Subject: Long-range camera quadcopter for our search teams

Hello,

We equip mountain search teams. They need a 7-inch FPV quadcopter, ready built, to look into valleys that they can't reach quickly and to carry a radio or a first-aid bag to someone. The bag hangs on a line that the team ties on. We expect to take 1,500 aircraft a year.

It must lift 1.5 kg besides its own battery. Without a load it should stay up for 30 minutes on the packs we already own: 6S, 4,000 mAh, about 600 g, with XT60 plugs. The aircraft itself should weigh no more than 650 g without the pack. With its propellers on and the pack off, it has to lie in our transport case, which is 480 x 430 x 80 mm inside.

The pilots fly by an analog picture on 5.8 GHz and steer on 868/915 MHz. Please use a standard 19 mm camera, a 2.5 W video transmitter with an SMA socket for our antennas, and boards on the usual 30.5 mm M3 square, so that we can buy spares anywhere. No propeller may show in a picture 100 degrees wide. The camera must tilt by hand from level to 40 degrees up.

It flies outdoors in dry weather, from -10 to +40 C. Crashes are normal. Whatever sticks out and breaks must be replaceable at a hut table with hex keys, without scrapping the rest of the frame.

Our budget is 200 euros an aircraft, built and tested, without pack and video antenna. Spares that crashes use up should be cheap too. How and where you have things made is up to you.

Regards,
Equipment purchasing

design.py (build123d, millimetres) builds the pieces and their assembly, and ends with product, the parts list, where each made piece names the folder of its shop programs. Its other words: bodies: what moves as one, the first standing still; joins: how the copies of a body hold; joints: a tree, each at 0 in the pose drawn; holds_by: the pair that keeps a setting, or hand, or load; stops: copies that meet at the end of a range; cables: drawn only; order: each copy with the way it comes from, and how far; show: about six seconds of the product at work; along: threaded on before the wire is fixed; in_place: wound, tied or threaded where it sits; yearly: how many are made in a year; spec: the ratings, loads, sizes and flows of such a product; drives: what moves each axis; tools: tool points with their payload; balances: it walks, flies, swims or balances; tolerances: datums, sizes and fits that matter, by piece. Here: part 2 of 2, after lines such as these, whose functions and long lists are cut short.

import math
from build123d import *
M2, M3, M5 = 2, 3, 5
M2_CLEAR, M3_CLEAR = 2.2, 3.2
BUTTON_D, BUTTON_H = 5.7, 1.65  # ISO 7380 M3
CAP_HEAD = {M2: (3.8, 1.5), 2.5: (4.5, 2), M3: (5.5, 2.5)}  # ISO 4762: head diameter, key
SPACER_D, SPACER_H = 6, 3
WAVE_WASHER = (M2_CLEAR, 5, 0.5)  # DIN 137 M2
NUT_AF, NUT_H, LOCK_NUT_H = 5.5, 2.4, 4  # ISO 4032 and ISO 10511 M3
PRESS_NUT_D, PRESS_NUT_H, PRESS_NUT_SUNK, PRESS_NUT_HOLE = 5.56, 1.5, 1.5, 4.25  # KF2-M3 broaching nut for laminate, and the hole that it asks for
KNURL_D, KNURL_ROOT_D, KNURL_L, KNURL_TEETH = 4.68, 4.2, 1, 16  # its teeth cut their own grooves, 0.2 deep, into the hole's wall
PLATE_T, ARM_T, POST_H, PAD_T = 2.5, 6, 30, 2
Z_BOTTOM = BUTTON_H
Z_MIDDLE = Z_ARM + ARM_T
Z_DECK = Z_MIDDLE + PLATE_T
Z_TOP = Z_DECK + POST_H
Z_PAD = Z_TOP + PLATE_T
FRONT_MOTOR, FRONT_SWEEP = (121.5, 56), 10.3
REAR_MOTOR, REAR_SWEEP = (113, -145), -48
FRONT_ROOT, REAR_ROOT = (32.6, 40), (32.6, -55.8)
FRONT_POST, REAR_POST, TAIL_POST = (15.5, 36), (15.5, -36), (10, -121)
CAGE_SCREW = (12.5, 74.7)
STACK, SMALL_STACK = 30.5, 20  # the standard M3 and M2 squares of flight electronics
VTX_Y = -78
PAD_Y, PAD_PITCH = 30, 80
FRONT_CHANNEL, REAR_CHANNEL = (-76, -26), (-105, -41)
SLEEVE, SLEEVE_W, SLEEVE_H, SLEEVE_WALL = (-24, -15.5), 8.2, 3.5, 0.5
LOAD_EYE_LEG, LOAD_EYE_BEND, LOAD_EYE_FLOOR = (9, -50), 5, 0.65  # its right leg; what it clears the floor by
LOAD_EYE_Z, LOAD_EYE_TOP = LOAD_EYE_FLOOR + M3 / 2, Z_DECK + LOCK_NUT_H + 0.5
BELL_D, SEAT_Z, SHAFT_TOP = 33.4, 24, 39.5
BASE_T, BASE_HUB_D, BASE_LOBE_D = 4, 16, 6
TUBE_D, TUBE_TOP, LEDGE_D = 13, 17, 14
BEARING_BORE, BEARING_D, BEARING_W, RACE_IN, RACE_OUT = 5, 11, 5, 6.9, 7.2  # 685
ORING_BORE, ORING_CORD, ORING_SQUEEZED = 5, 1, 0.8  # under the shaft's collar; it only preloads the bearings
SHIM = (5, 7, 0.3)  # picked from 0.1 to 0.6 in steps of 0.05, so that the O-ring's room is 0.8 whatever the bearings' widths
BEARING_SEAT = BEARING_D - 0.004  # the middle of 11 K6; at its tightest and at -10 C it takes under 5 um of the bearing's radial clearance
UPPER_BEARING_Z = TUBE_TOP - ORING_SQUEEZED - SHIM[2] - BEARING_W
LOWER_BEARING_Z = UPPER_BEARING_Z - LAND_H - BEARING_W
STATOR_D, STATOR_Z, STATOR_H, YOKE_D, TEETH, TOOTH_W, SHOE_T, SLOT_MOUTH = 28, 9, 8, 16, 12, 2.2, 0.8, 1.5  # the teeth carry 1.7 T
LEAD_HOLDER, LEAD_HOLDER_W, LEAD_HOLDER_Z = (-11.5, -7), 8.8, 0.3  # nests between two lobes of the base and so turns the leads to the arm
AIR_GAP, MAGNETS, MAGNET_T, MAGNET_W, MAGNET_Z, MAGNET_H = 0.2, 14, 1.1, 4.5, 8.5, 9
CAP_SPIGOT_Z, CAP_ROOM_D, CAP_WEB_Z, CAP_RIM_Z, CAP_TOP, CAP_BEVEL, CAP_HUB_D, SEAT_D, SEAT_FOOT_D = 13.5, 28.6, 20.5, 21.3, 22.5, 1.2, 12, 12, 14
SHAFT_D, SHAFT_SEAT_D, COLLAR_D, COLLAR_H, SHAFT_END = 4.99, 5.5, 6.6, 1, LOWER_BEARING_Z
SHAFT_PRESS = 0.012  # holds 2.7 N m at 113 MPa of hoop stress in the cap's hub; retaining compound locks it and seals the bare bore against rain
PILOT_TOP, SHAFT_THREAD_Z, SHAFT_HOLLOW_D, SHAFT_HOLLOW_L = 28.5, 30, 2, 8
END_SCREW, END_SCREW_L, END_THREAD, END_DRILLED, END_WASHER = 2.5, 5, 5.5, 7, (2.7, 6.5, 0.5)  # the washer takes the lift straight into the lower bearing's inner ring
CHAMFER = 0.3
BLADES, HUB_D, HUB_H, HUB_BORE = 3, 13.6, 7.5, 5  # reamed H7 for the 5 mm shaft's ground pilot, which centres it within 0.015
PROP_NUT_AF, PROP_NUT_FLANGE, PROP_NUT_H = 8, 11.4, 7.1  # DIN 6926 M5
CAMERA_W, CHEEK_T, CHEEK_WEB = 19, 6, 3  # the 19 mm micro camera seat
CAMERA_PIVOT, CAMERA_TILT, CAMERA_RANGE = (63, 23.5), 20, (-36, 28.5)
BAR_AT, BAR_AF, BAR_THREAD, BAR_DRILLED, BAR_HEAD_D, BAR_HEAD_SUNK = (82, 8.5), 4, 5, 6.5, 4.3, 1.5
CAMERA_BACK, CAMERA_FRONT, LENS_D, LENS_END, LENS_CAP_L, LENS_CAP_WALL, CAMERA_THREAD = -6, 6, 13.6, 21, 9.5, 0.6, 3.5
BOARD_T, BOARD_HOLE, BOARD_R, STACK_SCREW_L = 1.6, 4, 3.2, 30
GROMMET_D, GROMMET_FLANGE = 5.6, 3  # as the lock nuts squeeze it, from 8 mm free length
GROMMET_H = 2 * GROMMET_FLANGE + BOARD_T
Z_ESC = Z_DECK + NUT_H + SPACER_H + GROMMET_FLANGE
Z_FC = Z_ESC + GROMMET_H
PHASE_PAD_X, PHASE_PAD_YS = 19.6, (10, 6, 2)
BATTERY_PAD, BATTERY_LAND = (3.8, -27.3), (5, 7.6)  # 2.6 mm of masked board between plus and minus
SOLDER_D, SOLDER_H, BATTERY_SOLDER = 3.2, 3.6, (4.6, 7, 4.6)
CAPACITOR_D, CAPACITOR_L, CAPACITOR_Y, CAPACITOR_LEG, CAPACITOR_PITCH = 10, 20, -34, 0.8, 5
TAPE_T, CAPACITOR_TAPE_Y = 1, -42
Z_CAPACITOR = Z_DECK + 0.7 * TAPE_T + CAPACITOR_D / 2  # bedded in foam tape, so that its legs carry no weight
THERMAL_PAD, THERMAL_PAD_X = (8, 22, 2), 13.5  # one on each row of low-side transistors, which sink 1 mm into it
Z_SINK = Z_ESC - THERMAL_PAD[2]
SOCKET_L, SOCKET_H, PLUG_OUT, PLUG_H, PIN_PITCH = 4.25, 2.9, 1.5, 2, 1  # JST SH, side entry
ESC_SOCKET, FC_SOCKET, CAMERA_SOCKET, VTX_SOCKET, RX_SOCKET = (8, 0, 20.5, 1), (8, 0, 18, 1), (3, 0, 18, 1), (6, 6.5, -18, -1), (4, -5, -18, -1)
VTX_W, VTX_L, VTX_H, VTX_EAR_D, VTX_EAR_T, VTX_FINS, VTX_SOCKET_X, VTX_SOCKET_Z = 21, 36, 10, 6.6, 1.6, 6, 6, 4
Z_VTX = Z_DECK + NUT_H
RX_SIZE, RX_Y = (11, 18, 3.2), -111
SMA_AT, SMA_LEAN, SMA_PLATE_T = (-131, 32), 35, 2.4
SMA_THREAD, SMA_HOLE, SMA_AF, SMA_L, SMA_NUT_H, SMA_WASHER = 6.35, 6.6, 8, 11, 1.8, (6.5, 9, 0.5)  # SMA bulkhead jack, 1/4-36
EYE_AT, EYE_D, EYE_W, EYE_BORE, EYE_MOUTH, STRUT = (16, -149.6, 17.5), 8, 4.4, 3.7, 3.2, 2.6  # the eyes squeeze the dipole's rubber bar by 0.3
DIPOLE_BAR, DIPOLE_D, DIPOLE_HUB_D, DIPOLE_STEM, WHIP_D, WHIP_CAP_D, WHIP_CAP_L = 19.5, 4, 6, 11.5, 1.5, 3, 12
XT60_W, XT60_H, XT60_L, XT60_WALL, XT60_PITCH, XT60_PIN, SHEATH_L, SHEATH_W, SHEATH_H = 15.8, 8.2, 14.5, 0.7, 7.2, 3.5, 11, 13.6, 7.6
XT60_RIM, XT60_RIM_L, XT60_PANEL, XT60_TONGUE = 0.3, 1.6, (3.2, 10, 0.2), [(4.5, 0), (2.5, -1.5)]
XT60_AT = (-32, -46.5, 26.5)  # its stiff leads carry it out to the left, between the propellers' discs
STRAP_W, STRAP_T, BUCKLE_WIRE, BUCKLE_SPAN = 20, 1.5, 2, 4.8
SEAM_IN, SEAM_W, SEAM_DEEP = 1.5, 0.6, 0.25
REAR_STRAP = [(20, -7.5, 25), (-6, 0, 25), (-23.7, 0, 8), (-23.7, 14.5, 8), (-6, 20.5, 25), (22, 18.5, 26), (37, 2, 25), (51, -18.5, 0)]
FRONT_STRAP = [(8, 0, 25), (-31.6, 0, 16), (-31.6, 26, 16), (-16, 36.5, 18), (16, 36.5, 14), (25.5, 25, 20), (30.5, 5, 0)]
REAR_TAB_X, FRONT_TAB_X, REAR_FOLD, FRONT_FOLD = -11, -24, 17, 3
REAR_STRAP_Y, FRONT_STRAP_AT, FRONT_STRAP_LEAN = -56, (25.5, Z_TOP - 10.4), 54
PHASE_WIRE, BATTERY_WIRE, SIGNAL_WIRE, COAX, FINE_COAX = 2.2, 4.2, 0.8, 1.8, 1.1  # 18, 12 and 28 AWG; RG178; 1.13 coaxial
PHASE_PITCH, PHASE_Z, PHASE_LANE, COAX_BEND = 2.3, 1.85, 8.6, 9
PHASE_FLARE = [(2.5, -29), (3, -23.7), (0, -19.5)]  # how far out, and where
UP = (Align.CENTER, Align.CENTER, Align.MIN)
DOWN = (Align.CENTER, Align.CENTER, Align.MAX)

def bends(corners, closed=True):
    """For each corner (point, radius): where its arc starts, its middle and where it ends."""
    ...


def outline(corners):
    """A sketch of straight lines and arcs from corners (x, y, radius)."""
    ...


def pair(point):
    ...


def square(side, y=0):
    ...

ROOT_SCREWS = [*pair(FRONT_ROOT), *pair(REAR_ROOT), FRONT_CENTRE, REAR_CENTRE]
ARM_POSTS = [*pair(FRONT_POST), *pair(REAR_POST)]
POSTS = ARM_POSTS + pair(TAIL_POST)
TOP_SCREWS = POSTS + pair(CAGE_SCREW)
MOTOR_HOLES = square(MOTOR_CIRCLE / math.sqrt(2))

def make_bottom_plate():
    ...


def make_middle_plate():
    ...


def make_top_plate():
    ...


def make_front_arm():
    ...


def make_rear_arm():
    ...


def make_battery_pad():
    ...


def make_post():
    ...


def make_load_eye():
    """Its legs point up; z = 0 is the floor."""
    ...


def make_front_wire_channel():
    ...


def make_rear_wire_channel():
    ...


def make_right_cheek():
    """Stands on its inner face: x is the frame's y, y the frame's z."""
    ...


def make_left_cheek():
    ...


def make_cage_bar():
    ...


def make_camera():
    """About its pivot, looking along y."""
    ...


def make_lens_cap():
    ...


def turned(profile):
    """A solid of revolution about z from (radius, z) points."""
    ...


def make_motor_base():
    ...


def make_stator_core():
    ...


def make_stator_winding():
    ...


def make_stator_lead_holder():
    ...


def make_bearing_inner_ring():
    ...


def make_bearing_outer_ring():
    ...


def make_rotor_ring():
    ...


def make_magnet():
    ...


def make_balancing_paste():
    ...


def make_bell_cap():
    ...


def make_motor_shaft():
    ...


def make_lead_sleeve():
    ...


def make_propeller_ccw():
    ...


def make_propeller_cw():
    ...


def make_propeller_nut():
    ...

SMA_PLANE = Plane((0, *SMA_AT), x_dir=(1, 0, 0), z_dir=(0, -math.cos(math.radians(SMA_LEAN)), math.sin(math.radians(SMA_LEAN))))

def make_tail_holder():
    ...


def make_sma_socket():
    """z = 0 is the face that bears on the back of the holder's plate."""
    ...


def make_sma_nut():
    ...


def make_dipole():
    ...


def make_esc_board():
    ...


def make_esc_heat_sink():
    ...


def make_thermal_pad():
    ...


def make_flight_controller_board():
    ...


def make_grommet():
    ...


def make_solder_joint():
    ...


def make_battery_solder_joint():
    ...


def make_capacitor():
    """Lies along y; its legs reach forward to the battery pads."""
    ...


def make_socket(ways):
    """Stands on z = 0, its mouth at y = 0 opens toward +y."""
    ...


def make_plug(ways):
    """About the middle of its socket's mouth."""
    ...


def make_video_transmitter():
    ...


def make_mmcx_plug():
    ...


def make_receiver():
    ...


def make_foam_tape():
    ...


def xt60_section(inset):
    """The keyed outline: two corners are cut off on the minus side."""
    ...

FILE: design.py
def make_xt60_housing():
    with BuildPart() as housing:
        with BuildSketch(Plane.YZ):
            add(xt60_section(0))
        extrude(amount=XT60_L)
        with BuildSketch(Plane.YZ):
            add(xt60_section(-XT60_RIM))
        extrude(amount=XT60_RIM_L)
        for face in (Location(), FLIP):
            with BuildSketch(Plane(face * Pos(0, 0, SHEATH_H / 2))):  # the tongue that latches the sheath
                Polygon(*[(x, y) for y, x in XT60_TONGUE[::-1]], *[(x, -y) for y, x in XT60_TONGUE], align=None)
            extrude(amount=(XT60_H - SHEATH_H) / 2 + XT60_RIM)
            with Locations(face * Pos(XT60_RIM_L + 0.4, 0, XT60_H / 2)):
                Box(*XT60_PANEL, align=(Align.MIN, Align.CENTER, Align.MAX), mode=Mode.SUBTRACT)
        with BuildSketch(Plane.YZ.offset(XT60_L)):
            add(xt60_section(XT60_WALL))
        extrude(amount=-8, mode=Mode.SUBTRACT)
        with BuildSketch(Plane.YZ), Locations(pair((XT60_PITCH / 2, 0))):
            Circle(XT60_PIN / 2)
        extrude(amount=XT60_L, mode=Mode.SUBTRACT)
    return housing.part


def make_xt60_sheath():
    with BuildPart() as sheath:
        with BuildSketch(Plane.YZ):
            RectangleRounded(SHEATH_W, SHEATH_H, 2.4)
            with Locations(pair((XT60_PITCH / 2, 0))):
                Circle(BATTERY_WIRE / 2 + 0.4, mode=Mode.SUBTRACT)
        extrude(amount=-SHEATH_L)
        with Locations((2.8 - SHEATH_L, 0, 0)), GridLocations(1.3, 0, 3, 1), Locations((0, 0, XT60_H / 2), (0, 0, -XT60_H / 2)):
            Box(0.6, SHEATH_W, 1.2, mode=Mode.SUBTRACT)  # finger grips
    return sheath.part


def make_xt60_pin():
    with BuildPart() as pin:
        with BuildSketch():
            add(outline([(-4, 0, 0), (XT60_L - 1, 0, 0), (XT60_L - 1, XT60_PIN / 2, 0.8), (0, XT60_PIN / 2, 0), (0, BATTERY_WIRE / 2 + 0.2, 0), (-4, BATTERY_WIRE / 2 + 0.2, 0)]))
        revolve(axis=Axis.X)
    return pin.part


# ---- Straps
def band(line, near, far):
    """The strip between two offsets to the left of an open line of corners."""
    points = [Vector(x, y) for x, y, _ in line]
    ways = [(b - a).normalized() for a, b in zip(points, points[1:])]
    sides = []
    for offset in (near, far):
        side = []
        for k, (point, corner) in enumerate(zip(points, line)):
            before, after = ways[max(k - 1, 0)], ways[min(k, len(ways) - 1)]
            at = point + (before + after).rotate(Axis.Z, 90) * (offset / (1 + before.dot(after)))
            side.append((at.X, at.Y, corner[2] - math.copysign(1, before.cross(after).Z) * offset if 0 < k < len(line) - 1 else 0))
        sides.append(side)
    return outline(sides[0] + sides[1][::-1])


def buckle_place(line, fold):
    """On the webbing's last straight; x runs along it to the fold, y outward."""
    end, way = Vector(line[-1][:2]), (Vector(line[-1][:2]) - Vector(line[-2][:2])).normalized()
    return Location(end - way * fold, (0, 0, math.degrees(math.atan2(way.Y, way.X))))


BUCKLE_BAR = (STRAP_T + BUCKLE_WIRE) / 2  # from the webbing's middle to the bar that it is folded round


def seam_cuts(line, face):
    """The furrows that the stitching draws along both edges of a face of the webbing."""
    with BuildPart(mode=Mode.PRIVATE) as furrows:
        for edge in (1, -1):
            extrude(Pos(0, 0, edge * (STRAP_W / 2 - SEAM_IN)) * band(line, face - SEAM_DEEP, face + SEAM_DEEP), amount=SEAM_W / 2, both=True)
    return furrows.part


def strap(line, tab_x, fold):
    """The loop lies in the xy plane, its width along z."""
    place, eye = buckle_place(line, fold), BUCKLE_WIRE / 2 + STRAP_T
    sewn = (place * Pos(0, BUCKLE_BAR - BUCKLE_SPAN)).position
    last = (Vector(line[-1][:2]) - Vector(line[-2][:2])).length
    with BuildPart(mode=Mode.PRIVATE) as flap:  # the hook end, laid back over the loop
        extrude(band(line[1:], STRAP_T / 2 - 2 * SEAM_DEEP, 1.5 * STRAP_T), amount=STRAP_W / 2 - 0.3, both=True)
        add(seam_cuts(line[1:], 1.5 * STRAP_T), mode=Mode.SUBTRACT)
        with BuildSketch(Plane.XZ.offset(-BUCKLE_WIRE)), Locations((tab_x, 0)):
            RectangleRounded(200, STRAP_W, STRAP_W / 2 - 0.5, align=(Align.MIN, Align.CENTER))
        extrude(amount=-50, mode=Mode.INTERSECT)
    with BuildPart() as webbing:
        with BuildSketch():
            add(band([(sewn.X, sewn.Y, 0), *line], -STRAP_T / 2, STRAP_T / 2))
            with Locations(sewn):
                Circle(eye)
            with Locations(place * Pos(fold - last / 2 + 1, BUCKLE_BAR)):
                SlotCenterToCenter(last - 2, 2 * eye - 0.1)
        extrude(amount=STRAP_W / 2, both=True)
        for face in (STRAP_T / 2, -STRAP_T / 2):
            add(seam_cuts(line, face), mode=Mode.SUBTRACT)
        add(flap.part)
        with BuildSketch():
            with Locations(sewn):
                Circle(BUCKLE_WIRE / 2)
            with Locations(place * Pos(fold / 2, BUCKLE_BAR)):
                SlotCenterToCenter(fold, BUCKLE_WIRE)
        extrude(amount=STRAP_W, both=True, mode=Mode.SUBTRACT)
    return webbing.part


def make_front_strap():
    return strap(FRONT_STRAP, FRONT_TAB_X, FRONT_FOLD)


def make_rear_strap():
    return strap(REAR_STRAP, REAR_TAB_X, REAR_FOLD)


def make_buckle():
    with BuildPart() as buckle:
        with BuildLine(Plane.YZ) as ring:
            FilletPolyline(*[(y, z * (STRAP_W + BUCKLE_WIRE + 0.4) / 2) for y, z in ((BUCKLE_BAR, 1), (BUCKLE_BAR, -1), (BUCKLE_BAR - BUCKLE_SPAN, -1), (BUCKLE_BAR - BUCKLE_SPAN, 1))], radius=1.3, close=True)
        with BuildSketch(Plane(ring.line @ 0, z_dir=ring.line % 0)):
            Circle(BUCKLE_WIRE / 2 - 0.02)
        sweep()
    return buckle.part


# ---- Standard parts
def shank(d, length):
    return [(d / 2, 0), (d / 2, 0.12 * d - length), (0.38 * d, -length), (0, -length)]


def make_button_screw(length):
    with BuildPart() as screw:
        with BuildSketch(Plane.XZ):
            with BuildLine():
                Polyline((BUTTON_D / 2, 0.25), (BUTTON_D / 2, 0), *shank(M3, length), (0, BUTTON_H), (1.25, BUTTON_H))
                RadiusArc((1.25, BUTTON_H), (BUTTON_D / 2, 0.25), 2.6)
            make_face()
        revolve(axis=Axis.Z)
        with BuildSketch(Plane.XY.offset(BUTTON_H)):
            RegularPolygon(1, 6, major_radius=False)
        extrude(amount=-1.1, mode=Mode.SUBTRACT)
    return screw.part


def make_cap_screw(d, length):
    head, key = CAP_HEAD[d]
    with BuildPart() as screw:
        add(turned([(0, d), (head / 2 - d / 12, d), (head / 2, 0.9 * d), (head / 2, 0), *shank(d, length)]))
        with BuildSketch(Plane.XY.offset(d)):
            RegularPolygon(key / 2, 6, major_radius=False)
        extrude(amount=-d / 2, mode=Mode.SUBTRACT)
    return screw.part


def make_nut(height):
    """M3; above NUT_H the crown with its nylon ring."""
    with BuildPart() as nut:
        with BuildSketch():
            RegularPolygon(NUT_AF / 2, 6, major_radius=False)
        extrude(amount=NUT_H)
        add(turned([(0, 0), (NUT_AF / 2, 0), (3.3, 0.4), (3.3, NUT_H - 0.4), (NUT_AF / 2, NUT_H), (0, NUT_H)]), mode=Mode.INTERSECT)
        if height > NUT_H:
            add(turned([(0, NUT_H), (2.6, NUT_H), (2.6, height - 0.4), (2.2, height), (0, height)]))
        Hole(M3 / 2)
    return nut.part


def make_press_nut():
    with BuildPart() as nut:
        Cylinder(PRESS_NUT_D / 2, PRESS_NUT_H, align=UP)
        Cylinder(KNURL_ROOT_D / 2, PRESS_NUT_SUNK, align=DOWN)
        with BuildSketch(), PolarLocations(KNURL_D / 2, KNURL_TEETH):
            Polygon((0, 0), (-0.3, 0.3), (-0.3, -0.3), align=None)
        extrude(amount=-KNURL_L)
        Hole(M3 / 2)
    return nut.part


def make_ring(bore, outside, height):
    with BuildPart() as ring:
        Cylinder(outside / 2, height, align=UP)
        Hole(bore / 2)
    return ring.part


def make_o_ring():
    with BuildPart() as ring:
        Torus((ORING_BORE + ORING_CORD) / 2, ORING_CORD / 2)
    return ring.part


# ---- Where things stand
FLIP = Rot(180, 0, 0)
# name, hand (1 anticlockwise), the motor's place with x outward along its arm, the first blade's angle; diagonals turn alike, and each carries the propeller of its hand
ROTORS = [("front left", -1, Pos(-FRONT_MOTOR[0], FRONT_MOTOR[1], Z_MIDDLE) * Rot(0, 0, 180 - FRONT_SWEEP), 29.5), ("front right", 1, Pos(*FRONT_MOTOR, Z_MIDDLE) * Rot(0, 0, FRONT_SWEEP), 33),
          ("rear right", -1, Pos(*REAR_MOTOR, Z_MIDDLE) * Rot(0, 0, REAR_SWEEP), 86), ("rear left", 1, Pos(-REAR_MOTOR[0], REAR_MOTOR[1], Z_MIDDLE) * Rot(0, 0, 180 - REAR_SWEEP), 97.5)]
MOTORS = [place for _, _, place, _ in ROTORS]
BELLS = [Pos(place.position) * Rot(0, 0, angle) for _, _, place, angle in ROTORS]
CAMERA = Pos(0, *CAMERA_PIVOT) * Rot(CAMERA_TILT, 0, 0)
VTX = Pos(0, VTX_Y, Z_VTX)
XT60 = Pos(*XT60_AT) * Rot(0, 0, 180)
FRONT_LOOP = Pos(0, *FRONT_STRAP_AT) * Rot(90 - FRONT_STRAP_LEAN, 0, 0)
REAR_LOOP = Pos(0, REAR_STRAP_Y, Z_TOP - STRAP_T / 2) * Rot(90, 0, 0)


def socket_place(socket, board_z, on_top):
    _, x, y, way = socket
    return Pos(x, y, board_z + BOARD_T * on_top) * Rot(0, 0, 90 - 90 * way) * Rot(0, 0 if on_top else 180, 0)


def sideways(side, x, y, z):
    """A place whose z points outward, to the right or to the left."""
    return Pos(side * x, y, z) * Rot(0, side * 90, 0)


STACK_SOCKETS = [socket_place(ESC_SOCKET, Z_ESC, False), socket_place(FC_SOCKET, Z_FC, False)]
CAMERA_PORT, VTX_PORT, RX_PORT = (socket_place(socket, Z_FC, True) for socket in (CAMERA_SOCKET, VTX_SOCKET, RX_SOCKET))
MOUTH = Pos(0, 0, SOCKET_H / 2)
STACK_PLUGS = [place * MOUTH for place in STACK_SOCKETS]
CAMERA_PLUGS = [CAMERA_PORT * MOUTH, CAMERA * Pos(0, CAMERA_BACK, -4) * Rot(0, 0, 180)]
VTX_PLUGS = [VTX_PORT * MOUTH, VTX * Pos(VTX_SOCKET_X, VTX_L / 2, VTX_SOCKET_Z)]
RX_PLUG = RX_PORT * MOUTH
MMCX = VTX * Pos(0, -VTX_L / 2, VTX_SOCKET_Z) * Rot(90, 0, 0)
SMA = SMA_PLANE.location * Pos(0, 0, -SMA_PLATE_T)
PHASE_PADS = [(side * PHASE_PAD_X, way * y) for side, way in ((-1, 1), (1, 1), (1, -1), (-1, -1)) for y in PHASE_PAD_YS]

if __name__ == "__main__":
    front_arm, rear_arm, post, pad = make_front_arm(), make_rear_arm(), make_post(), make_battery_pad()
    front_channel, rear_channel, sleeve, buckle = make_front_wire_channel(), make_rear_wire_channel(), make_lead_sleeve(), make_buckle()
    base, core, winding, inner_ring, outer_ring = make_motor_base(), make_stator_core(), make_stator_winding(), make_bearing_inner_ring(), make_bearing_outer_ring()
    lead_holder, shim, paste, battery_solder, thermal_pad = make_stator_lead_holder(), make_ring(*SHIM), make_balancing_paste(), make_battery_solder_joint(), make_thermal_pad()
    bell_cap, rotor_ring, magnet, shaft, o_ring, washer = make_bell_cap(), make_rotor_ring(), make_magnet(), make_motor_shaft(), make_o_ring(), make_ring(*END_WASHER)
    ccw, cw, prop_nut = make_propeller_ccw(), make_propeller_cw(), make_propeller_nut()
    long_screw, plate_screw, press_nut, nut, lock_nut = make_button_screw(12), make_button_screw(8), make_press_nut(), make_nut(NUT_H), make_nut(LOCK_NUT_H)
    post_screw, motor_screw, stack_screw = (make_cap_screw(M3, length) for length in (8, 10, STACK_SCREW_L))
    camera_screw, bar_screw, end_screw, wave_washer = make_cap_screw(M2, 6), make_cap_screw(M2, 8), make_cap_screw(END_SCREW, END_SCREW_L), make_ring(*WAVE_WASHER)
    grommet, spacer, solder, xt60_pin, tape = make_grommet(), make_ring(M3_CLEAR, SPACER_D, SPACER_H), make_solder_joint(), make_xt60_pin(), make_foam_tape()
    stack_socket, stack_plug, camera_plug, vtx_plug = make_socket(ESC_SOCKET[0]), make_plug(ESC_SOCKET[0]), make_plug(CAMERA_SOCKET[0]), make_plug(VTX_SOCKET[0])
    assembly = Compound(children=[
        Pos(0, 0, Z_MIDDLE) * make_middle_plate(),  # Middle plate-1
        Pos(0, 0, Z_BOTTOM) * make_bottom_plate(),  # Bottom plate-1
        Pos(0, 0, Z_TOP) * make_top_plate(),  # Top plate-1
        MOTORS[0] * FLIP * front_arm,  # Front arm-1
        MOTORS[1] * Pos(0, 0, -ARM_T) * front_arm,  # Front arm-2
        MOTORS[2] * Pos(0, 0, -ARM_T) * rear_arm,  # Rear arm-1
        MOTORS[3] * FLIP * rear_arm,  # Rear arm-2
        *[Pos(x, y, Z_DECK) * press_nut for x, y in ROOT_SCREWS],  # Press nut
        *[Pos(x, y, Z_BOTTOM) * FLIP * long_screw for x, y in ROOT_SCREWS],  # Root screw
        *[Pos(x, y, Z_DECK) * Rot(0, 0, 90) * post for x, y in POSTS],  # Post
        *[Pos(x, y, Z_MIDDLE) * FLIP * post_screw for x, y in ARM_POSTS],  # Post screw
        *[Pos(x, y, Z_MIDDLE) * FLIP * plate_screw for x, y in pair(TAIL_POST)],  # Plate screw
        *[Pos(x, y, Z_BOTTOM) * FLIP * plate_screw for x, y in pair(CAGE_SCREW)],  # Plate screw
        *[Pos(x, y, Z_PAD) * plate_screw for x, y in TOP_SCREWS],  # Plate screw
        *[Pos(0, PAD_Y - k * PAD_PITCH, Z_PAD) * pad for k in range(2)],  # Battery pad
        FRONT_LOOP * make_front_strap(),  # Front strap-1
        REAR_LOOP * make_rear_strap(),  # Rear strap-1
        FRONT_LOOP * buckle_place(FRONT_STRAP, FRONT_FOLD) * buckle,  # Buckle-1
        REAR_LOOP * buckle_place(REAR_STRAP, REAR_FOLD) * buckle,  # Buckle-2
        *[place * Pos(FRONT_CHANNEL[0], 0) * front_channel for place in MOTORS[:2]],  # Front wire channel
        *[place * Pos(REAR_CHANNEL[0], 0) * rear_channel for place in MOTORS[2:]],  # Rear wire channel
        *[place * Pos(SLEEVE[0], 0) * sleeve for place in MOTORS],  # Lead sleeve
        *[place * base for place in MOTORS],  # Motor base
        *[place * Pos(x, y, -ARM_T) * FLIP * motor_screw for place in MOTORS for x, y in MOTOR_HOLES],  # Motor screw with thread lock
        *[place * core for place in MOTORS],  # Stator core
        *[place * winding for place in MOTORS],  # Stator winding
        *[place * lead_holder for place in MOTORS],  # Stator lead holder
        *[place * Pos(0, 0, z) * outer_ring for place in MOTORS for z in (LOWER_BEARING_Z, UPPER_BEARING_Z)],  # Bearing outer ring
        *[place * Pos(0, 0, z) * inner_ring for place in BELLS for z in (LOWER_BEARING_Z, UPPER_BEARING_Z)],  # Bearing inner ring
        *[place * shaft for place in BELLS],  # Motor shaft
        *[place * bell_cap for place in BELLS],  # Bell cap
        *[place * rotor_ring for place in BELLS],  # Rotor ring
        *[place * Rot(0, 0, k * 360 / MAGNETS) * magnet for place in BELLS for k in range(MAGNETS)],  # Rotor magnet
        *[place * paste for place in BELLS],  # Balancing paste
        *[place * Pos(0, 0, TUBE_TOP - ORING_SQUEEZED / 2) * o_ring for place in BELLS],  # Preload O-ring
        *[place * Pos(0, 0, UPPER_BEARING_Z + BEARING_W) * shim for place in BELLS],  # Preload shim
        *[place * Pos(0, 0, SHAFT_END) * FLIP * washer for place in BELLS],  # Shaft washer
        *[place * Pos(0, 0, SHAFT_END - END_WASHER[2]) * FLIP * end_screw for place in BELLS],  # Shaft screw with thread lock
        *[place * Pos(0, 0, SEAT_Z) * ccw for place in BELLS[1::2]],  # Propeller CCW
        *[place * Pos(0, 0, SEAT_Z) * cw for place in BELLS[0::2]],  # Propeller CW
        *[place * Pos(0, 0, SEAT_Z + HUB_H) * prop_nut for place in BELLS],  # Propeller lock nut
        Plane.YZ.offset(CAMERA_W / 2).location * make_right_cheek(),  # Right cheek-1
        Plane((-CAMERA_W / 2, 0, 0), x_dir=(0, -1, 0), z_dir=(-1, 0, 0)).location * make_left_cheek(),  # Left cheek-1
        sideways(1, -CAMERA_W / 2, *BAR_AT) * Rot(0, 0, 90) * make_cage_bar(),  # Cage bar-1
        *[sideways(side, CAMERA_W / 2 + CHEEK_T - BAR_HEAD_SUNK, *BAR_AT) * bar_screw for side in (1, -1)],  # Bar screw
        CAMERA * make_camera(),  # Camera-1
        CAMERA * make_lens_cap(),  # Lens cap-1
        *[sideways(side, CAMERA_W / 2 + CHEEK_WEB, *CAMERA_PIVOT) * wave_washer for side in (1, -1)],  # Wave washer
        *[sideways(side, CAMERA_W / 2 + CHEEK_WEB + WAVE_WASHER[2], *CAMERA_PIVOT) * camera_screw for side in (1, -1)],  # Camera screw
        *[Pos(x, y, Z_MIDDLE) * FLIP * stack_screw for x, y in square(STACK)],  # Stack screw
        *[Pos(x, y, Z_DECK) * spacer for x, y in square(STACK)],  # Spacer
        *[Pos(x, y, Z_DECK + SPACER_H) * nut for x, y in square(STACK)],  # Stack nut
        *[Pos(x, y, z - GROMMET_FLANGE) * grommet for z in (Z_ESC, Z_FC) for x, y in square(STACK)],  # Grommet
        Pos(0, 0, Z_ESC) * make_esc_board(),  # ESC board-1
        *[Pos(x, y, Z_SINK) * thermal_pad for x, y in pair((THERMAL_PAD_X, 0))],  # Thermal pad
        Pos(0, 0, Z_SINK) * make_esc_heat_sink(),  # ESC heat sink-1
        Pos(0, 0, Z_FC) * make_flight_controller_board(),  # Flight controller board-1
        *[Pos(x, y, Z_FC + GROMMET_H - GROMMET_FLANGE) * lock_nut for x, y in square(STACK)],  # Lock nut
        *[Pos(x, y, Z_ESC + BOARD_T) * solder for x, y in PHASE_PADS],  # Solder joint
        *[Pos(x, y, Z_ESC + BOARD_T) * battery_solder for x, y in pair(BATTERY_PAD)],  # Battery solder joint
        Pos(0, CAPACITOR_Y, Z_CAPACITOR) * make_capacitor(),  # Capacitor-1
        *[place * stack_socket for place in STACK_SOCKETS],  # Stack socket
        *[place * stack_plug for place in STACK_PLUGS],  # Stack plug
        CAMERA_PORT * make_socket(CAMERA_SOCKET[0]),  # Camera socket-1
        *[place * camera_plug for place in CAMERA_PLUGS],  # Camera plug
        VTX_PORT * make_socket(VTX_SOCKET[0]),  # Transmitter socket-1
        *[place * vtx_plug for place in VTX_PLUGS],  # Transmitter plug
        RX_PORT * make_socket(RX_SOCKET[0]),  # Receiver socket-1
        RX_PLUG * make_plug(RX_SOCKET[0]),  # Receiver plug-1
        *[Pos(x, y, Z_MIDDLE) * FLIP * long_screw for x, y in square(STACK, VTX_Y)],  # Transmitter screw
        *[Pos(x, y, Z_DECK) * nut for x, y in square(STACK, VTX_Y)],  # Stack nut
        VTX * make_video_transmitter(),  # Video transmitter-1
        *[Pos(x, y, Z_VTX + VTX_EAR_T) * lock_nut for x, y in square(STACK, VTX_Y)],  # Lock nut
        Pos(0, LOAD_EYE_LEG[1], 0) * make_load_eye(),  # Load eye-1
        *[Pos(x, y, Z_MIDDLE - NUT_H) * nut for x, y in pair(LOAD_EYE_LEG)],  # Stack nut
        *[Pos(x, y, Z_DECK) * lock_nut for x, y in pair(LOAD_EYE_LEG)],  # Lock nut
        MMCX * make_mmcx_plug(),  # MMCX plug-1
        Pos(0, RX_Y, Z_DECK) * tape,  # Foam tape-1
        Pos(0, CAPACITOR_TAPE_Y, Z_DECK) * Rot(0, 0, 90) * tape,  # Foam tape-2
        Pos(0, RX_Y, Z_DECK + TAPE_T) * make_receiver(),  # Receiver-1
        Pos(0, 0, 0) * make_tail_holder(),  # Tail holder-1
        SMA * make_sma_socket(),  # SMA socket-1
        SMA_PLANE.location * make_ring(*SMA_WASHER),  # SMA washer-1
        SMA_PLANE.location * Pos(0, 0, SMA_WASHER[2]) * make_sma_nut(),  # SMA nut-1
        Pos(0, *EYE_AT[1:]) * make_dipole(),  # Receiver antenna-1
        XT60 * make_xt60_housing(),  # XT60 housing-1
        XT60 * make_xt60_sheath(),  # XT60 sheath-1
        *[XT60 * Pos(0, side * XT60_PITCH / 2) * xt60_pin for side in (1, -1)],  # XT60 pin
    ])

# ---- Wiring
def cable(d, finish, corners, radius=None, last_on="frame"):
    """A wire along straight runs between corners, bent at three diameters or more."""
    points = [Vector(corner) for corner in corners]
    arcs = bends([(point, radius or 3.1 * d) for point in points], closed=False)
    through = []
    for k, (start, middle, end) in enumerate(arcs):
        before, after = ((points[b] - points[a]).normalized() if 0 <= a and b < len(points) else None for a, b in ((k - 1, k), (k, k + 1)))
        marks = [(start, before), (middle, (before + after).normalized()), (end, after)] if before and after else [(start, before or after)]
        for at, way in marks:
            if not through or (at - Vector(through[-1][1])).length > d / 8:
                through.append(["frame", [round(v, 3) for v in at], [round(v, 4) for v in way]])
    through[-1][0] = last_on
    return {"d": d, "finish": finish, "through": through}


def at(place, x, y, z):
    return (place * Pos(x, y, z)).position


def phase_wire(motor, lane):
    """From the winding along the arm, round the inside of the post and over the speed controller to its pad; lane 1 is the outermost. The rear leads swing out round the battery lands."""
    front, side = motor < 2, 1 if motor in (1, 2) else -1
    arm_place, way = MOTORS[1 if front else 2], 1 if front else -1
    aside, lane_x, pad_y = -way * lane * PHASE_PITCH, PHASE_LANE + lane * PHASE_PITCH, way * PHASE_PAD_YS[1 - lane]
    mouth, over_nut, over_board = (FRONT_CHANNEL if front else REAR_CHANNEL)[0], Z_DECK + PRESS_NUT_H + 1.5, Z_ESC + BOARD_T + 2.4
    corners = [at(arm_place, LEAD_HOLDER[0], aside, PHASE_Z + 0.1), at(arm_place, sum(SLEEVE) / 2, aside, PHASE_Z), at(arm_place, mouth - 0.8, aside, PHASE_Z), at(arm_place, mouth - 7.5, aside + way * front, over_nut - Z_MIDDLE)]
    if front:
        corners += [(28, FRONT_ROOT[1] + 2.6 - lane * PHASE_PITCH, over_nut), (lane_x, FRONT_POST[1] + 7.6 - lane * PHASE_PITCH, over_nut), (lane_x, 31, over_nut), (lane_x, 23, over_board)]
    else:
        corners += [at(arm_place, -124, aside - 1.5, over_nut - Z_MIDDLE), (lane_x - 0.5, REAR_POST[1] - 4.4 + lane * 1.2, over_nut)]
        corners += [(lane_x + flare, y + lane * 0.75, over_board) for flare, y in PHASE_FLARE]
    corners += [(lane_x, pad_y, over_board), (PHASE_PAD_X - SOLDER_D / 2 + 0.5, pad_y, over_board - 0.3)]
    return cable(PHASE_WIRE, "black rubber", [(side * x, y, z) for x, y, z in corners], 3 * PHASE_WIRE)


def battery_lead(side, finish):
    """Back over the capacitor, then out to the left behind the post."""
    x, solder_z, pin = side * BATTERY_PAD[0], Z_ESC + BOARD_T + BATTERY_WIRE / 2 + 0.3, at(XT60, -4, side * XT60_PITCH / 2, 0)
    return cable(BATTERY_WIRE, finish, [(x, BATTERY_PAD[1] - 1, solder_z), (x, pin.Y, pin.Z), pin])


def harness(colours, route, last_on="frame"):
    """One wire for each way of a plug; route gives the corners for a wire at x from the plug's middle."""
    return [cable(SIGNAL_WIRE, f"{colour} rubber", route((k - (len(colours) - 1) / 2) * PIN_PITCH), last_on=last_on) for k, colour in enumerate(colours)]


def stack_route(x):
    low, high = (at(place, 0, PLUG_OUT, 0) for place in STACK_PLUGS)
    return [(x, low.Y, low.Z), (x, 26.5, low.Z), (x, 26.5, high.Z - 3.8), (x, 23.5, high.Z), (x, high.Y, high.Z)]


def camera_route(x):
    """The hump is slack: 16 mm are to spare with the camera at its upper stop."""
    start = at(CAMERA_PLUGS[0], x, PLUG_OUT, 0)
    return [start, (x, 22, start.Z), (x, 31.5, 18.5), (x, 37, 17), (x, 40, 28), (x, 46, 28), (x, 47.5, 13.6), at(CAMERA_PLUGS[1], -x, PLUG_OUT + 4, 0), at(CAMERA_PLUGS[1], -x, PLUG_OUT, 0)]


def transmitter_route(x):
    start, end = at(VTX_PLUGS[0], -x, PLUG_OUT, 0), at(VTX_PLUGS[1], x, PLUG_OUT, 0)
    return [start, start + (0, -6, 0), (end.X + 2.5, -38, start.Z), (end.X + 2.5, -46, start.Z - 2), end + (0.3, 3, 1.1), end]


def receiver_route(x):
    start = at(RX_PLUG, -x, PLUG_OUT, 0)
    return [start, (start.X, -50, start.Z), (start.X, -90, Z_VTX + VTX_H + 1), (start.X, -99, Z_VTX + VTX_H + 1), (x - 3.3, RX_Y + 6, Z_DECK + TAPE_T + RX_SIZE[2])]


def pigtail():
    """One upright turn of slack, so that the plug can be drawn back and pushed in with the socket in place."""
    start, low, high = at(MMCX, 0, 0, 8), Z_VTX + VTX_SOCKET_Z, Z_VTX + VTX_SOCKET_Z + 2 * COAX_BEND + 0.6
    turn = [(-3.4, -118.6, low), (-3.4, -118.6, high), (4, -100, high), (4, -100, low), (3, -112.6, low)]
    return cable(COAX, "#c9a08a plastic", [start, start + (0, -1.3, 0), *turn, at(SMA, 0, 0, -10), at(SMA, 0, 0, -8)], COAX_BEND)


def copies(name, count, first=1):
    return [f"{name}-{k}" for k in range(first, first + count)]


def of_motor(name, motor, each=1):
    return copies(name, each, motor * each + 1)


def propeller_of(motor):
    return f"Propeller {'CCW' if motor % 2 else 'CW'}-{motor // 2 + 1}"


def put(names, way=None, travel=40):
    return {"put": names, "from": [round(v, 4) for v in way], "travel": travel} if way else {"put": names}


ABOVE, BELOW = (0, 0, 1), (0, 0, -1)


def motor_steps(m):
    """The magnets go in unmagnetised, and the bell gets its 14 poles once their glue has cured. Each rotor is then balanced in two planes to G2.5 with paste."""
    outer, inner = of_motor("Bearing outer ring", m, 2), of_motor("Bearing inner ring", m, 2)
    rotor = [put(of_motor("Motor shaft", m)), put(of_motor("Bell cap", m), ABOVE), put(of_motor("Rotor ring", m), BELOW), put(of_motor("Rotor magnet", m, MAGNETS), BELOW),
             put(of_motor("Balancing paste", m), BELOW), put(of_motor("Preload O-ring", m), BELOW), put(of_motor("Preload shim", m), BELOW)]
    return [{"group": f"rotor {m + 1}", "steps": rotor},
            {"group": f"motor {m + 1}", "steps": [
                put(of_motor("Motor base", m)), put([outer[0], inner[0]], BELOW), put([outer[1], inner[1]], ABOVE), put([f"Stator {part}-{m + 1}" for part in ("core", "winding", "lead holder")], ABOVE),
                put([f"@rotor {m + 1}"], ABOVE), put(of_motor("Shaft washer", m), BELOW), put(of_motor("Shaft screw with thread lock", m), BELOW)]}]


def motor_joins(m):
    one = lambda name: f"{name}-{m + 1}"
    return [[one("Stator core"), one("Motor base"), "glue"], [one("Bell cap"), one("Motor shaft"), "press"], [one("Rotor ring"), one("Bell cap"), "glue"], [one("Balancing paste"), one("Rotor ring"), "glue"],
            *[[ring, one("Motor base"), "press"] for ring in of_motor("Bearing outer ring", m, 2)], *[[magnet, one("Rotor ring"), "glue"] for magnet in of_motor("Rotor magnet", m, MAGNETS)]]


def screwed_through(screws, *on_top):
    """Each screw goes up through the middle plate and at once gets what holds it, so that nothing stands loose."""
    return [step for screw, *parts in zip(screws, *on_top) for step in (put([screw], BELOW), *(put([part], ABOVE) for part in parts))]


def bought(name, finish, material=None, grams=None, **more):
    return {"bought": name, "finish": finish, **({"material": material, "grams": grams} if material else {}), **more}


def thread(male, d, pitch, start, end):
    return {"male": male, "d": d, "pitch": pitch, "from": list(start), "to": list(end)}


LAMINATE = {"material": "phenolic laminate", "finish": "#2b2c2e plastic"}
ANODISED = {"material": "aluminium 7075-T6", "finish": "black anodised"}
STATOR = "wound stator 2808, 12 teeth, 1350 KV brushless motor, 25.2 V, 45 A"
XT60_NAME, SMA_NAME = "XT60H male battery plug, 60 A, 180 A peak", "SMA bulkhead jack with nut"
CAMERA_NAME = "analog FPV micro camera 19 mm, 5 V 0.6 W, with lens cap"
ARMS = ["Front arm-1", "Front arm-2", "Rear arm-1", "Rear arm-2"]
CHANNELS = copies("Front wire channel", 2) + copies("Rear wire channel", 2)
SMA_WAY = tuple(SMA_PLANE.z_dir)
# 1350 KV gives 7.1 mN m an ampere: 0.15 N m at a steady 21 A, 0.32 at the stator's 45 A. Standing still, the propeller takes 25 A for 15.5 N at 18,000 rpm, and 38 A for 24 N at 22,000.
# The flight controller's output limit, 77% of a full pack, holds each motor by itself to that speed; all four then draw 117 A from the pack.
ROTOR_RPM, ROTOR_TORQUE, ROTOR_PEAK = 22000, 0.15, 0.32

product = {
    "name": "7-inch FPV quadcopter drone",
    "yearly": 1500,
    "pieces": {
        "Middle plate": {"folder": "middle_plate", **LAMINATE},
        "Bottom plate": {"folder": "bottom_plate", **LAMINATE},
        "Top plate": {"folder": "top_plate", **LAMINATE},
        "Front arm": {"folder": "front_arm", **LAMINATE},
        "Rear arm": {"folder": "rear_arm", **LAMINATE},
        "Post": {"folder": "post", "material": "aluminium 6061-T6", "finish": "black anodised"},
        "Battery pad": {"folder": "battery_pad", "material": "rubber CR", "finish": "#333436 rubber"},
        "Front wire channel": {"folder": "front_wire_channel", "material": "PVC", "finish": "#343537 plastic"},
        "Rear wire channel": {"folder": "rear_wire_channel", "material": "PVC", "finish": "#343537 plastic"},
        "Right cheek": {"folder": "right_cheek", "material": "aluminium 6061-T6", "finish": "aluminium"},
        "Left cheek": {"folder": "left_cheek", "material": "aluminium 6061-T6", "finish": "aluminium"},
        "Cage bar": {"folder": "cage_bar", "material": "brass C360", "finish": "brass"},
        "Tail holder": {"folder": "tail_holder", "material": "PA12", "finish": "black plastic"},
        "Motor base": {"folder": "motor_base", **ANODISED},
        "Bell cap": {"folder": "bell_cap", **ANODISED},
        "Rotor ring": {"folder": "rotor_ring", "material": "mild steel S235", "finish": "#303133 paint"},
        "Motor shaft": {"folder": "motor_shaft", "material": "stainless steel 420", "finish": "stainless steel"},
        "Propeller CCW": {"folder": "propeller_ccw", "material": "PA6-GF30", "finish": "#141517 plastic"},
        "Propeller CW": {"folder": "propeller_cw", "material": "PA6-GF30", "finish": "#141517 plastic"},
        "ESC board": {"folder": "esc_board", "material": "FR4", "finish": "black plastic"},
        "ESC heat sink": {"folder": "esc_heat_sink", "material": "aluminium 6063-T6", "finish": "black anodised"},
        "Flight controller board": {"folder": "flight_controller_board", "material": "FR4", "finish": "black plastic"},
        "Stator core": bought(STATOR, "#3a3f3c paint", "electrical steel", 14.4),
        "Stator winding": bought(STATOR, "copper", "copper", 8.2),
        "Stator lead holder": bought(STATOR, "black plastic", "nylon", 0.2),
        "Rotor magnet": bought(f"arc magnet N52H {MAGNET_W:g} x {MAGNET_H:g} x {MAGNET_T:g}, chamfered, unmagnetised", "nickel", "neodymium", 0.33),
        "Balancing paste": bought("two-part epoxy balancing paste", "#3f6fb5 plastic", "epoxy", 0.01),
        "Bearing outer ring": {"bought": "BEARING 685"},
        "Bearing inner ring": {"bought": "BEARING 685"},
        "Preload O-ring": {"bought": "ORING 5x1"},
        "Preload shim": bought("shim washer 5 x 7 x 0.3, from a set of 0.1 to 0.6", "stainless steel", "stainless steel", 0.04),
        "Shaft washer": bought("hardened washer 2.7 x 6.5 x 0.5", "zinc steel", "steel", 0.11),
        "Shaft screw with thread lock": bought("ISO4762 M2.5x5", "blackened steel"),
        "Motor screw with thread lock": bought("ISO4762 M3x10", "blackened steel"),
        "Propeller lock nut": bought("flanged nylon-insert lock nut M5, DIN 6926", "blackened steel", "steel", 1.9, threads=[thread(False, M5, 0.8, (0, 0, 0), (0, 0, PROP_NUT_H))]),
        "Lead sleeve": bought("heat-shrink sleeve 6 mm", "black rubber", "rubber", 0.1),
        "Press nut": bought("broaching nut KF2-M3, knurled shank 4.68 x 1.5", "zinc steel", "steel", 0.3, threads=[thread(False, M3, 0.5, (0, 0, PRESS_NUT_H), (0, 0, -PRESS_NUT_SUNK))]),
        # Root, plate, post and bar screws go in with medium thread lock, like those of the motors; stack and transmitter screws have lock nuts.
        "Root screw": bought("ISO7380 M3x12", "nickel"),
        "Transmitter screw": bought("ISO7380 M3x12", "nickel"),
        "Plate screw": bought("ISO7380 M3x8", "nickel"),
        "Post screw": bought("ISO4762 M3x8", "blackened steel"),
        "Stack screw": bought("socket cap screw M3 x 30, threaded to the head", "blackened steel", "steel", 1.7, threads=[thread(True, M3, 0.5, (0, 0, 0), (0, 0, -STACK_SCREW_L))]),
        "Bar screw": bought("ISO4762 M2x8", "blackened steel"),
        "Camera screw": bought("ISO4762 M2x6", "blackened steel"),
        "Wave washer": {"bought": "DIN137 M2"},
        "Stack nut": {"bought": "ISO4032 M3"},
        "Load eye": bought("eye of 3 mm stainless rod, bent to a U with M3 legs 18 apart", "stainless steel", "stainless steel", 2.4,
                           threads=[thread(True, M3, 0.5, (side * LOAD_EYE_LEG[0], 0, LOAD_EYE_Z + LOAD_EYE_BEND), (side * LOAD_EYE_LEG[0], 0, LOAD_EYE_TOP)) for side in (1, -1)]),
        "Lock nut": {"bought": "ISO10511 M3"},
        "Spacer": bought("round spacer M3 x 3, bore 3.2, outside 6, aluminium", "black anodised", "aluminium", 0.16),
        "Grommet": bought("silicone stack grommet M3 x 8 for a 4 mm hole", "#d8403a rubber", "silicone", 0.14),
        "Thermal pad": bought("soft insulating thermal pad 8 x 22 x 2, 3 W/mK, adhesive on both faces", "dark grey rubber", "silicone", 0.9),
        "Solder joint": bought("solder Sn96.5Ag3Cu0.5", "tin", "tin", 0.18),
        "Battery solder joint": bought("solder Sn96.5Ag3Cu0.5", "tin", "tin", 0.7),
        "Capacitor": bought("low-ESR electrolytic capacitor 1000 uF 35 V, 10 x 20", "#1c1c1e plastic", "aluminium", 2.8),
        "Stack socket": bought("JST SH socket, 8 ways", "#e8e2d0 plastic", "nylon", 0.15),
        "Stack plug": bought("JST SH plug, 8 ways", "white plastic", "nylon", 0.1),
        "Camera socket": bought("JST SH socket, 3 ways", "#e8e2d0 plastic", "nylon", 0.08),
        "Camera plug": bought("JST SH plug, 3 ways", "white plastic", "nylon", 0.04),
        "Transmitter socket": bought("JST SH socket, 6 ways", "#e8e2d0 plastic", "nylon", 0.1),
        "Transmitter plug": bought("JST SH plug, 6 ways", "white plastic", "nylon", 0.06),
        "Receiver socket": bought("JST SH socket, 4 ways", "#e8e2d0 plastic", "nylon", 0.09),
        "Receiver plug": bought("JST SH plug, 4 ways", "white plastic", "nylon", 0.05),
        # The camera's two threads are brass inserts.
        "Camera": bought(CAMERA_NAME, "black plastic", "ABS", 6, threads=[thread(False, M2, 0.4, (side * CAMERA_W / 2, 0, 0), (side * (CAMERA_W / 2 - CAMERA_THREAD), 0, 0)) for side in (1, -1)]),
        "Lens cap": bought(CAMERA_NAME, "clear", "PVC", 0.4),
        "Video transmitter": bought("video transmitter 5.8 GHz, 2.5 W output, 9 V 1.2 A, in a finned heat sink", "black anodised", "aluminium", 17),
        "MMCX plug": bought("MMCX plug for RG178", "gold", "brass", 0.6),
        "Receiver": bought("control receiver 868/915 MHz, 5 V 0.3 W, in heat shrink", "#232325 plastic", "FR4", 1),
        "Foam tape": bought("double-sided foam tape 1 mm", "black foam", "foam", 0.05),
        "Receiver antenna": bought("T dipole antenna 868/915 MHz", "black rubber", "TPE", 3.4),
        "SMA socket": bought(SMA_NAME, "gold", "brass", 3.5, threads=[thread(True, SMA_THREAD, 0.706, (0, 0, 0), (0, 0, SMA_L))]),
        "SMA washer": bought("SMA lock washer 6.5 x 9 x 0.5", "gold", "brass", 0.15),
        "SMA nut": bought("SMA panel nut 1/4-36", "gold", "brass", 0.4, threads=[thread(False, SMA_THREAD, 0.706, (0, 0, 0), (0, 0, SMA_NUT_H))]),
        "XT60 housing": bought(XT60_NAME, "#e8b830 plastic", "nylon", 1.1),
        "XT60 sheath": bought(XT60_NAME, "#3a3b3d plastic", "nylon", 0.7),
        "XT60 pin": bought(XT60_NAME, "gold", "brass", 1.1),
        "Front strap": bought("hook-and-loop battery strap 20 x 250 with buckle", "#2a2a2c fabric", "fabric", 3.5),
        "Rear strap": bought("hook-and-loop battery strap 20 x 250 with buckle", "#2a2a2c fabric", "fabric", 3.5),
        "Buckle": bought("hook-and-loop battery strap 20 x 250 with buckle", "nickel", "steel", 1.3),
    },
    "tolerances": {
        "Motor base": {"general": "ISO 2768-mK", "datums": [[BASE_HUB_D / 2 - 1, 0, 0], [TUBE_D / 2, 0, STATOR_Z + STATOR_H / 2]],
                       "features": [{"at": [BEARING_SEAT / 2, 0, z + BEARING_W / 2], "size": "JS6", "position": 0.02} for z in (LOWER_BEARING_Z, UPPER_BEARING_Z)]},
        "Bell cap": {"general": "ISO 2768-mK", "datums": [[CAP_HUB_D / 2 - 1, 0, SEAT_Z], [SHAFT_SEAT_D / 2, 0, CAP_WEB_Z]], "features": [{"at": [SHAFT_SEAT_D / 2, 0, CAP_WEB_Z], "size": "H6"}]},
        "Motor shaft": {"general": "ISO 2768-mK", "datums": [[COLLAR_D / 2 - CHAMFER, 0, TUBE_TOP + COLLAR_H], [SHAFT_D / 2, 0, UPPER_BEARING_Z]],
                        "features": [{"at": [(SHAFT_SEAT_D + SHAFT_PRESS) / 2, 0, CAP_WEB_Z], "size": "js5", "position": 0.01}, *[{"at": [SHAFT_D / 2, 0, z], "size": "js5"} for z in (UPPER_BEARING_Z, PILOT_TOP - 1)]]},
    },
    "bodies": {
        "frame": ["Middle plate-1"],
        **{f"{name} rotor": [f"{piece}-{m + 1}" for piece in ("Bell cap", "Rotor ring", "Balancing paste", "Motor shaft", "Preload O-ring", "Preload shim", "Shaft washer", "Shaft screw with thread lock", "Propeller lock nut")]
           + of_motor("Rotor magnet", m, MAGNETS) + of_motor("Bearing inner ring", m, 2) + [propeller_of(m)] for m, (name, *_) in enumerate(ROTORS)},
        "camera": ["Camera-1", "Lens cap-1", "Camera plug-2", *copies("Camera screw", 2)],
    },
    "joins": [
        *[join for m in range(len(ROTORS)) for join in motor_joins(m)],
        *[[nut, "Middle plate-1", "press"] for nut in copies("Press nut", 6)],
        # Channels, pads and foam tape are self-adhesive.
        *[[pad, part, "glue"] for pad in copies("Thermal pad", 2) for part in ("ESC board-1", "ESC heat sink-1")],
        *[[channel, arm_copy, "glue"] for channel, arm_copy in zip(CHANNELS, ARMS)],
        *[[pad, "Top plate-1", "glue"] for pad in copies("Battery pad", 2)],
        *[[grommet, "ESC board-1" if k < 4 else "Flight controller board-1", "snap"] for k, grommet in enumerate(copies("Grommet", 8))],
        *[[part, "ESC board-1", "solder"] for part in [*copies("Solder joint", 12), *copies("Battery solder joint", 2), "Capacitor-1", "Stack socket-1"]],
        *[[socket, "Flight controller board-1", "solder"] for socket in ("Stack socket-2", "Camera socket-1", "Transmitter socket-1", "Receiver socket-1")],
        *[[plug, socket, "press"] for plug, socket in (("Stack plug-1", "Stack socket-1"), ("Stack plug-2", "Stack socket-2"), ("Camera plug-1", "Camera socket-1"), ("Camera plug-2", "Camera-1"), ("Lens cap-1", "Camera-1"),
                                                       ("Transmitter plug-1", "Transmitter socket-1"), ("Transmitter plug-2", "Video transmitter-1"), ("Receiver plug-1", "Receiver socket-1"), ("MMCX plug-1", "Video transmitter-1"))],
        *[[tape, "Middle plate-1", "glue"] for tape in copies("Foam tape", 2)], ["Receiver-1", "Foam tape-1", "glue"], ["Capacitor-1", "Foam tape-2", "glue"],
        ["Receiver antenna-1", "Tail holder-1", "snap"],
        ["Front strap-1", "Top plate-1", "tie"], ["Rear strap-1", "Top plate-1", "tie"],
    ],
    "joints": [
        *[{"name": name, "type": "hinge", "on": "frame", "moves": f"{name} rotor", "at": list(place.position), "axis": [0, 0, 1]} for name, _, place, _ in ROTORS],
        {"name": "camera tilt", "type": "hinge", "on": "frame", "moves": "camera", "at": [0, *CAMERA_PIVOT], "axis": [1, 0, 0], "range": list(CAMERA_RANGE), "holds_by": ["Camera screw-1", "Right cheek-1"]},
    ],
    "stops": [{"joint": "camera tilt", "at": end, "between": ["Lens cap-1", stop]} for end, stop in zip(CAMERA_RANGE, ("Cage bar-1", "Top plate-1"))],
    "drives": [{"joint": name, "by": [f"Stator core-{m + 1}", f"Rotor ring-{m + 1}"], "rated": ROTOR_TORQUE, "peak": ROTOR_PEAK, "speed": ROTOR_RPM * 6, "brake": False} for m, (name, *_) in enumerate(ROTORS)],
    "tools": [{"on": "Load eye-1", "at": [0, LOAD_EYE_LEG[1], LOAD_EYE_Z + M3 / 2], "payload_kg": 1.5}],
    "balances": True,
    # Supply rails:
    #   VBAT 25.2 V, 12 A in a hover, 26 A with the payload, 120 A peak (the flight controller reads it at the shunts and throttles back): 6S pack (not supplied) > XT60 > two 12 AWG leads > ESC board and its capacitor; 0.7 A go on through the 8-way harness to the flight controller.
    #   9 V 2.5 A: converter on the flight controller > 6-way harness > video transmitter (1.2 A) > RG178 pigtail > SMA socket, which must carry its antenna before the pack is plugged in.
    #   5 V 2.5 A: converter on the flight controller > 3-way harness > camera; > 4-way harness > receiver > fine coaxial lead > dipole.
    #   3.3 V: regulators on both boards, for their controllers and for gyro and barometer.
    # Each motor: its own bridge on the ESC board (transistors and copper for 60 A; pull-downs keep it off while its controller is in reset) > three 18 AWG leads; its throttle comes through the 8-way harness, and back EMF gives its position.
    # Speed controller and transmitter are cooled by the air of flight over their heat sinks: on the ground they stay powered for two minutes at most.
    # At 100 A the speed controller loses about 25 W; at 15 m/s its faces and fins give off 0.4 W/K, so that it runs some 60 K above the air.
    # There is no brake, fuse or stop button: the radio arms the motors, a lost link stops them, and pulling the XT60 isolates the craft.
    "cables": [
        *[phase_wire(m, lane) for m in range(len(ROTORS)) for lane in (1, 0, -1)],
        battery_lead(1, "#c02638 rubber"), battery_lead(-1, "black rubber"),
        *harness(["red", "black", "yellow", "green", "white", "white", "white", "white"], stack_route),
        *harness(["yellow", "black", "red"], camera_route, "camera"),
        *harness(["red", "red", "black", "black", "yellow", "white"], transmitter_route),
        *harness(["red", "black", "white", "yellow"], receiver_route),
        pigtail(),
        cable(FINE_COAX, "black rubber", [(2.5, RX_Y - RX_SIZE[1] / 2, Z_DECK + TAPE_T + 1.5), (2.5, -126, Z_DECK + TAPE_T + 1.5), (0, -134, EYE_AT[2]), (0, EYE_AT[1] + DIPOLE_STEM, EYE_AT[2])]),
    ],
    "order": [
        *[step for m in range(len(ROTORS)) for step in motor_steps(m)],
        # The four motor controllers are flashed before the heat sink covers their pads.
        {"group": "speed controller", "steps": [put(["ESC board-1"]), put(["Stack socket-1"], BELOW), put(["Capacitor-1"], BELOW), put(copies("Grommet", 4), ABOVE),
                                                put(copies("Thermal pad", 2), BELOW), put(["ESC heat sink-1"], BELOW), put(["Stack plug-1"], (0, 1, 0))]},
        {"group": "flight controller", "steps": [
            put(["Flight controller board-1"]), put(["Stack socket-2"], BELOW), put(["Camera socket-1", "Transmitter socket-1", "Receiver socket-1"], ABOVE), put(copies("Grommet", 4, 5), ABOVE)]},
        {"group": "tail", "steps": [put(["Tail holder-1"]), put(["SMA socket-1"], [-v for v in SMA_WAY]), put(["SMA washer-1"], SMA_WAY), put(["SMA nut-1"], SMA_WAY), put(["Receiver antenna-1"], (0, -1, 0))]},
        {"group": "camera cage", "steps": [
            put(["Camera-1", "Lens cap-1"]), put(["Camera plug-2"], (0, -math.cos(math.radians(CAMERA_TILT)), -math.sin(math.radians(CAMERA_TILT)))), put(["Right cheek-1"], (1, 0, 0)), put(["Wave washer-1"], (1, 0, 0)), put(["Camera screw-1"], (1, 0, 0)),
            put(["Cage bar-1"], (-1, 0, 0)), put(["Bar screw-1"], (1, 0, 0)), put(["Left cheek-1"], (-1, 0, 0)), put(["Wave washer-2"], (-1, 0, 0)), put(["Camera screw-2", "Bar screw-2"], (-1, 0, 0))]},
        {"group": "load eye", "steps": [put(["Load eye-1"]), put(copies("Stack nut", 2, 9), ABOVE)]},
        put(["Middle plate-1"]), put(copies("Press nut", 6), ABOVE), put(["@load eye"], BELOW), put(copies("Lock nut", 2, 9), ABOVE), *screwed_through(copies("Stack screw", 4), copies("Spacer", 4), copies("Stack nut", 4)),
        *screwed_through(copies("Transmitter screw", 4), copies("Stack nut", 4, 5)), *screwed_through(copies("Post screw", 4) + copies("Plate screw", 2), copies("Post", 6)),
        put(ARMS[0::2], BELOW), put(ARMS[1::2], BELOW), put(["Bottom plate-1"], BELOW), put(copies("Root screw", 6), BELOW),
        # Sleeve and channel are slid over each motor's leads before they are laid on the arm
        put([f"@motor {m + 1}" for m in range(len(ROTORS))], ABOVE), put(copies("Motor screw with thread lock", 16), BELOW), put(CHANNELS + copies("Lead sleeve", 4), ABOVE),
        put(copies("Foam tape", 2), ABOVE), put(["@speed controller"], ABOVE), put(copies("Battery solder joint", 2), ABOVE), put(["XT60 housing-1", "XT60 sheath-1", *copies("XT60 pin", 2)], ABOVE), put(copies("Solder joint", 12), ABOVE),
        put(["@flight controller"], ABOVE), put(["Video transmitter-1"], ABOVE), put(copies("Lock nut", 8), ABOVE),
        put(["Receiver-1"], ABOVE), put(["@tail"], ABOVE), put(["@camera cage"], ABOVE), put(copies("Plate screw", 2, 3), BELOW),
        put(["Stack plug-2", "Camera plug-1"], (0, 1, 0), 6), put(["Transmitter plug-2"], (0, 1, 0), 4), put(["Transmitter plug-1", "Receiver plug-1", "MMCX plug-1"], (0, -1, 0), 6),
        put(["Top plate-1"], ABOVE), put(copies("Plate screw", 8, 5), ABOVE), put(["Battery pad-1"], ABOVE), put(["Battery pad-2"], ABOVE),
        {"put": ["Front strap-1", "Rear strap-1"], "in_place": "threaded"}, {"put": ["Buckle-1"], "along": "Front strap-1"}, {"put": ["Buckle-2"], "along": "Rear strap-1"},
        # Each propeller is checked on a balancer, and a heavy blade is scraped, before it goes on.
        put([propeller_of(m) for m in range(len(ROTORS))], ABOVE), put(copies("Propeller lock nut", 4), ABOVE),
    ],
    "show": [
        {"move": {"camera tilt": CAMERA_TILT}, "seconds": 0.7}, {"move": {"camera tilt": -CAMERA_TILT}, "seconds": 0.8}, {"move": {"camera tilt": 0}, "seconds": 0.5},
        {"move": {name: hand * 360 for name, hand, *_ in ROTORS}, "seconds": 1.2, "steady": True},
        {"move": {name: hand * 2880 for name, hand, *_ in ROTORS}, "seconds": 3, "steady": True},
    ],
    "spec": {"grams": 635, "volts": 25.2, "watts": 180, "run_hours": 0.5, "celsius": [-10, 40], "use": "outdoor", "rpm": ROTOR_RPM},
}
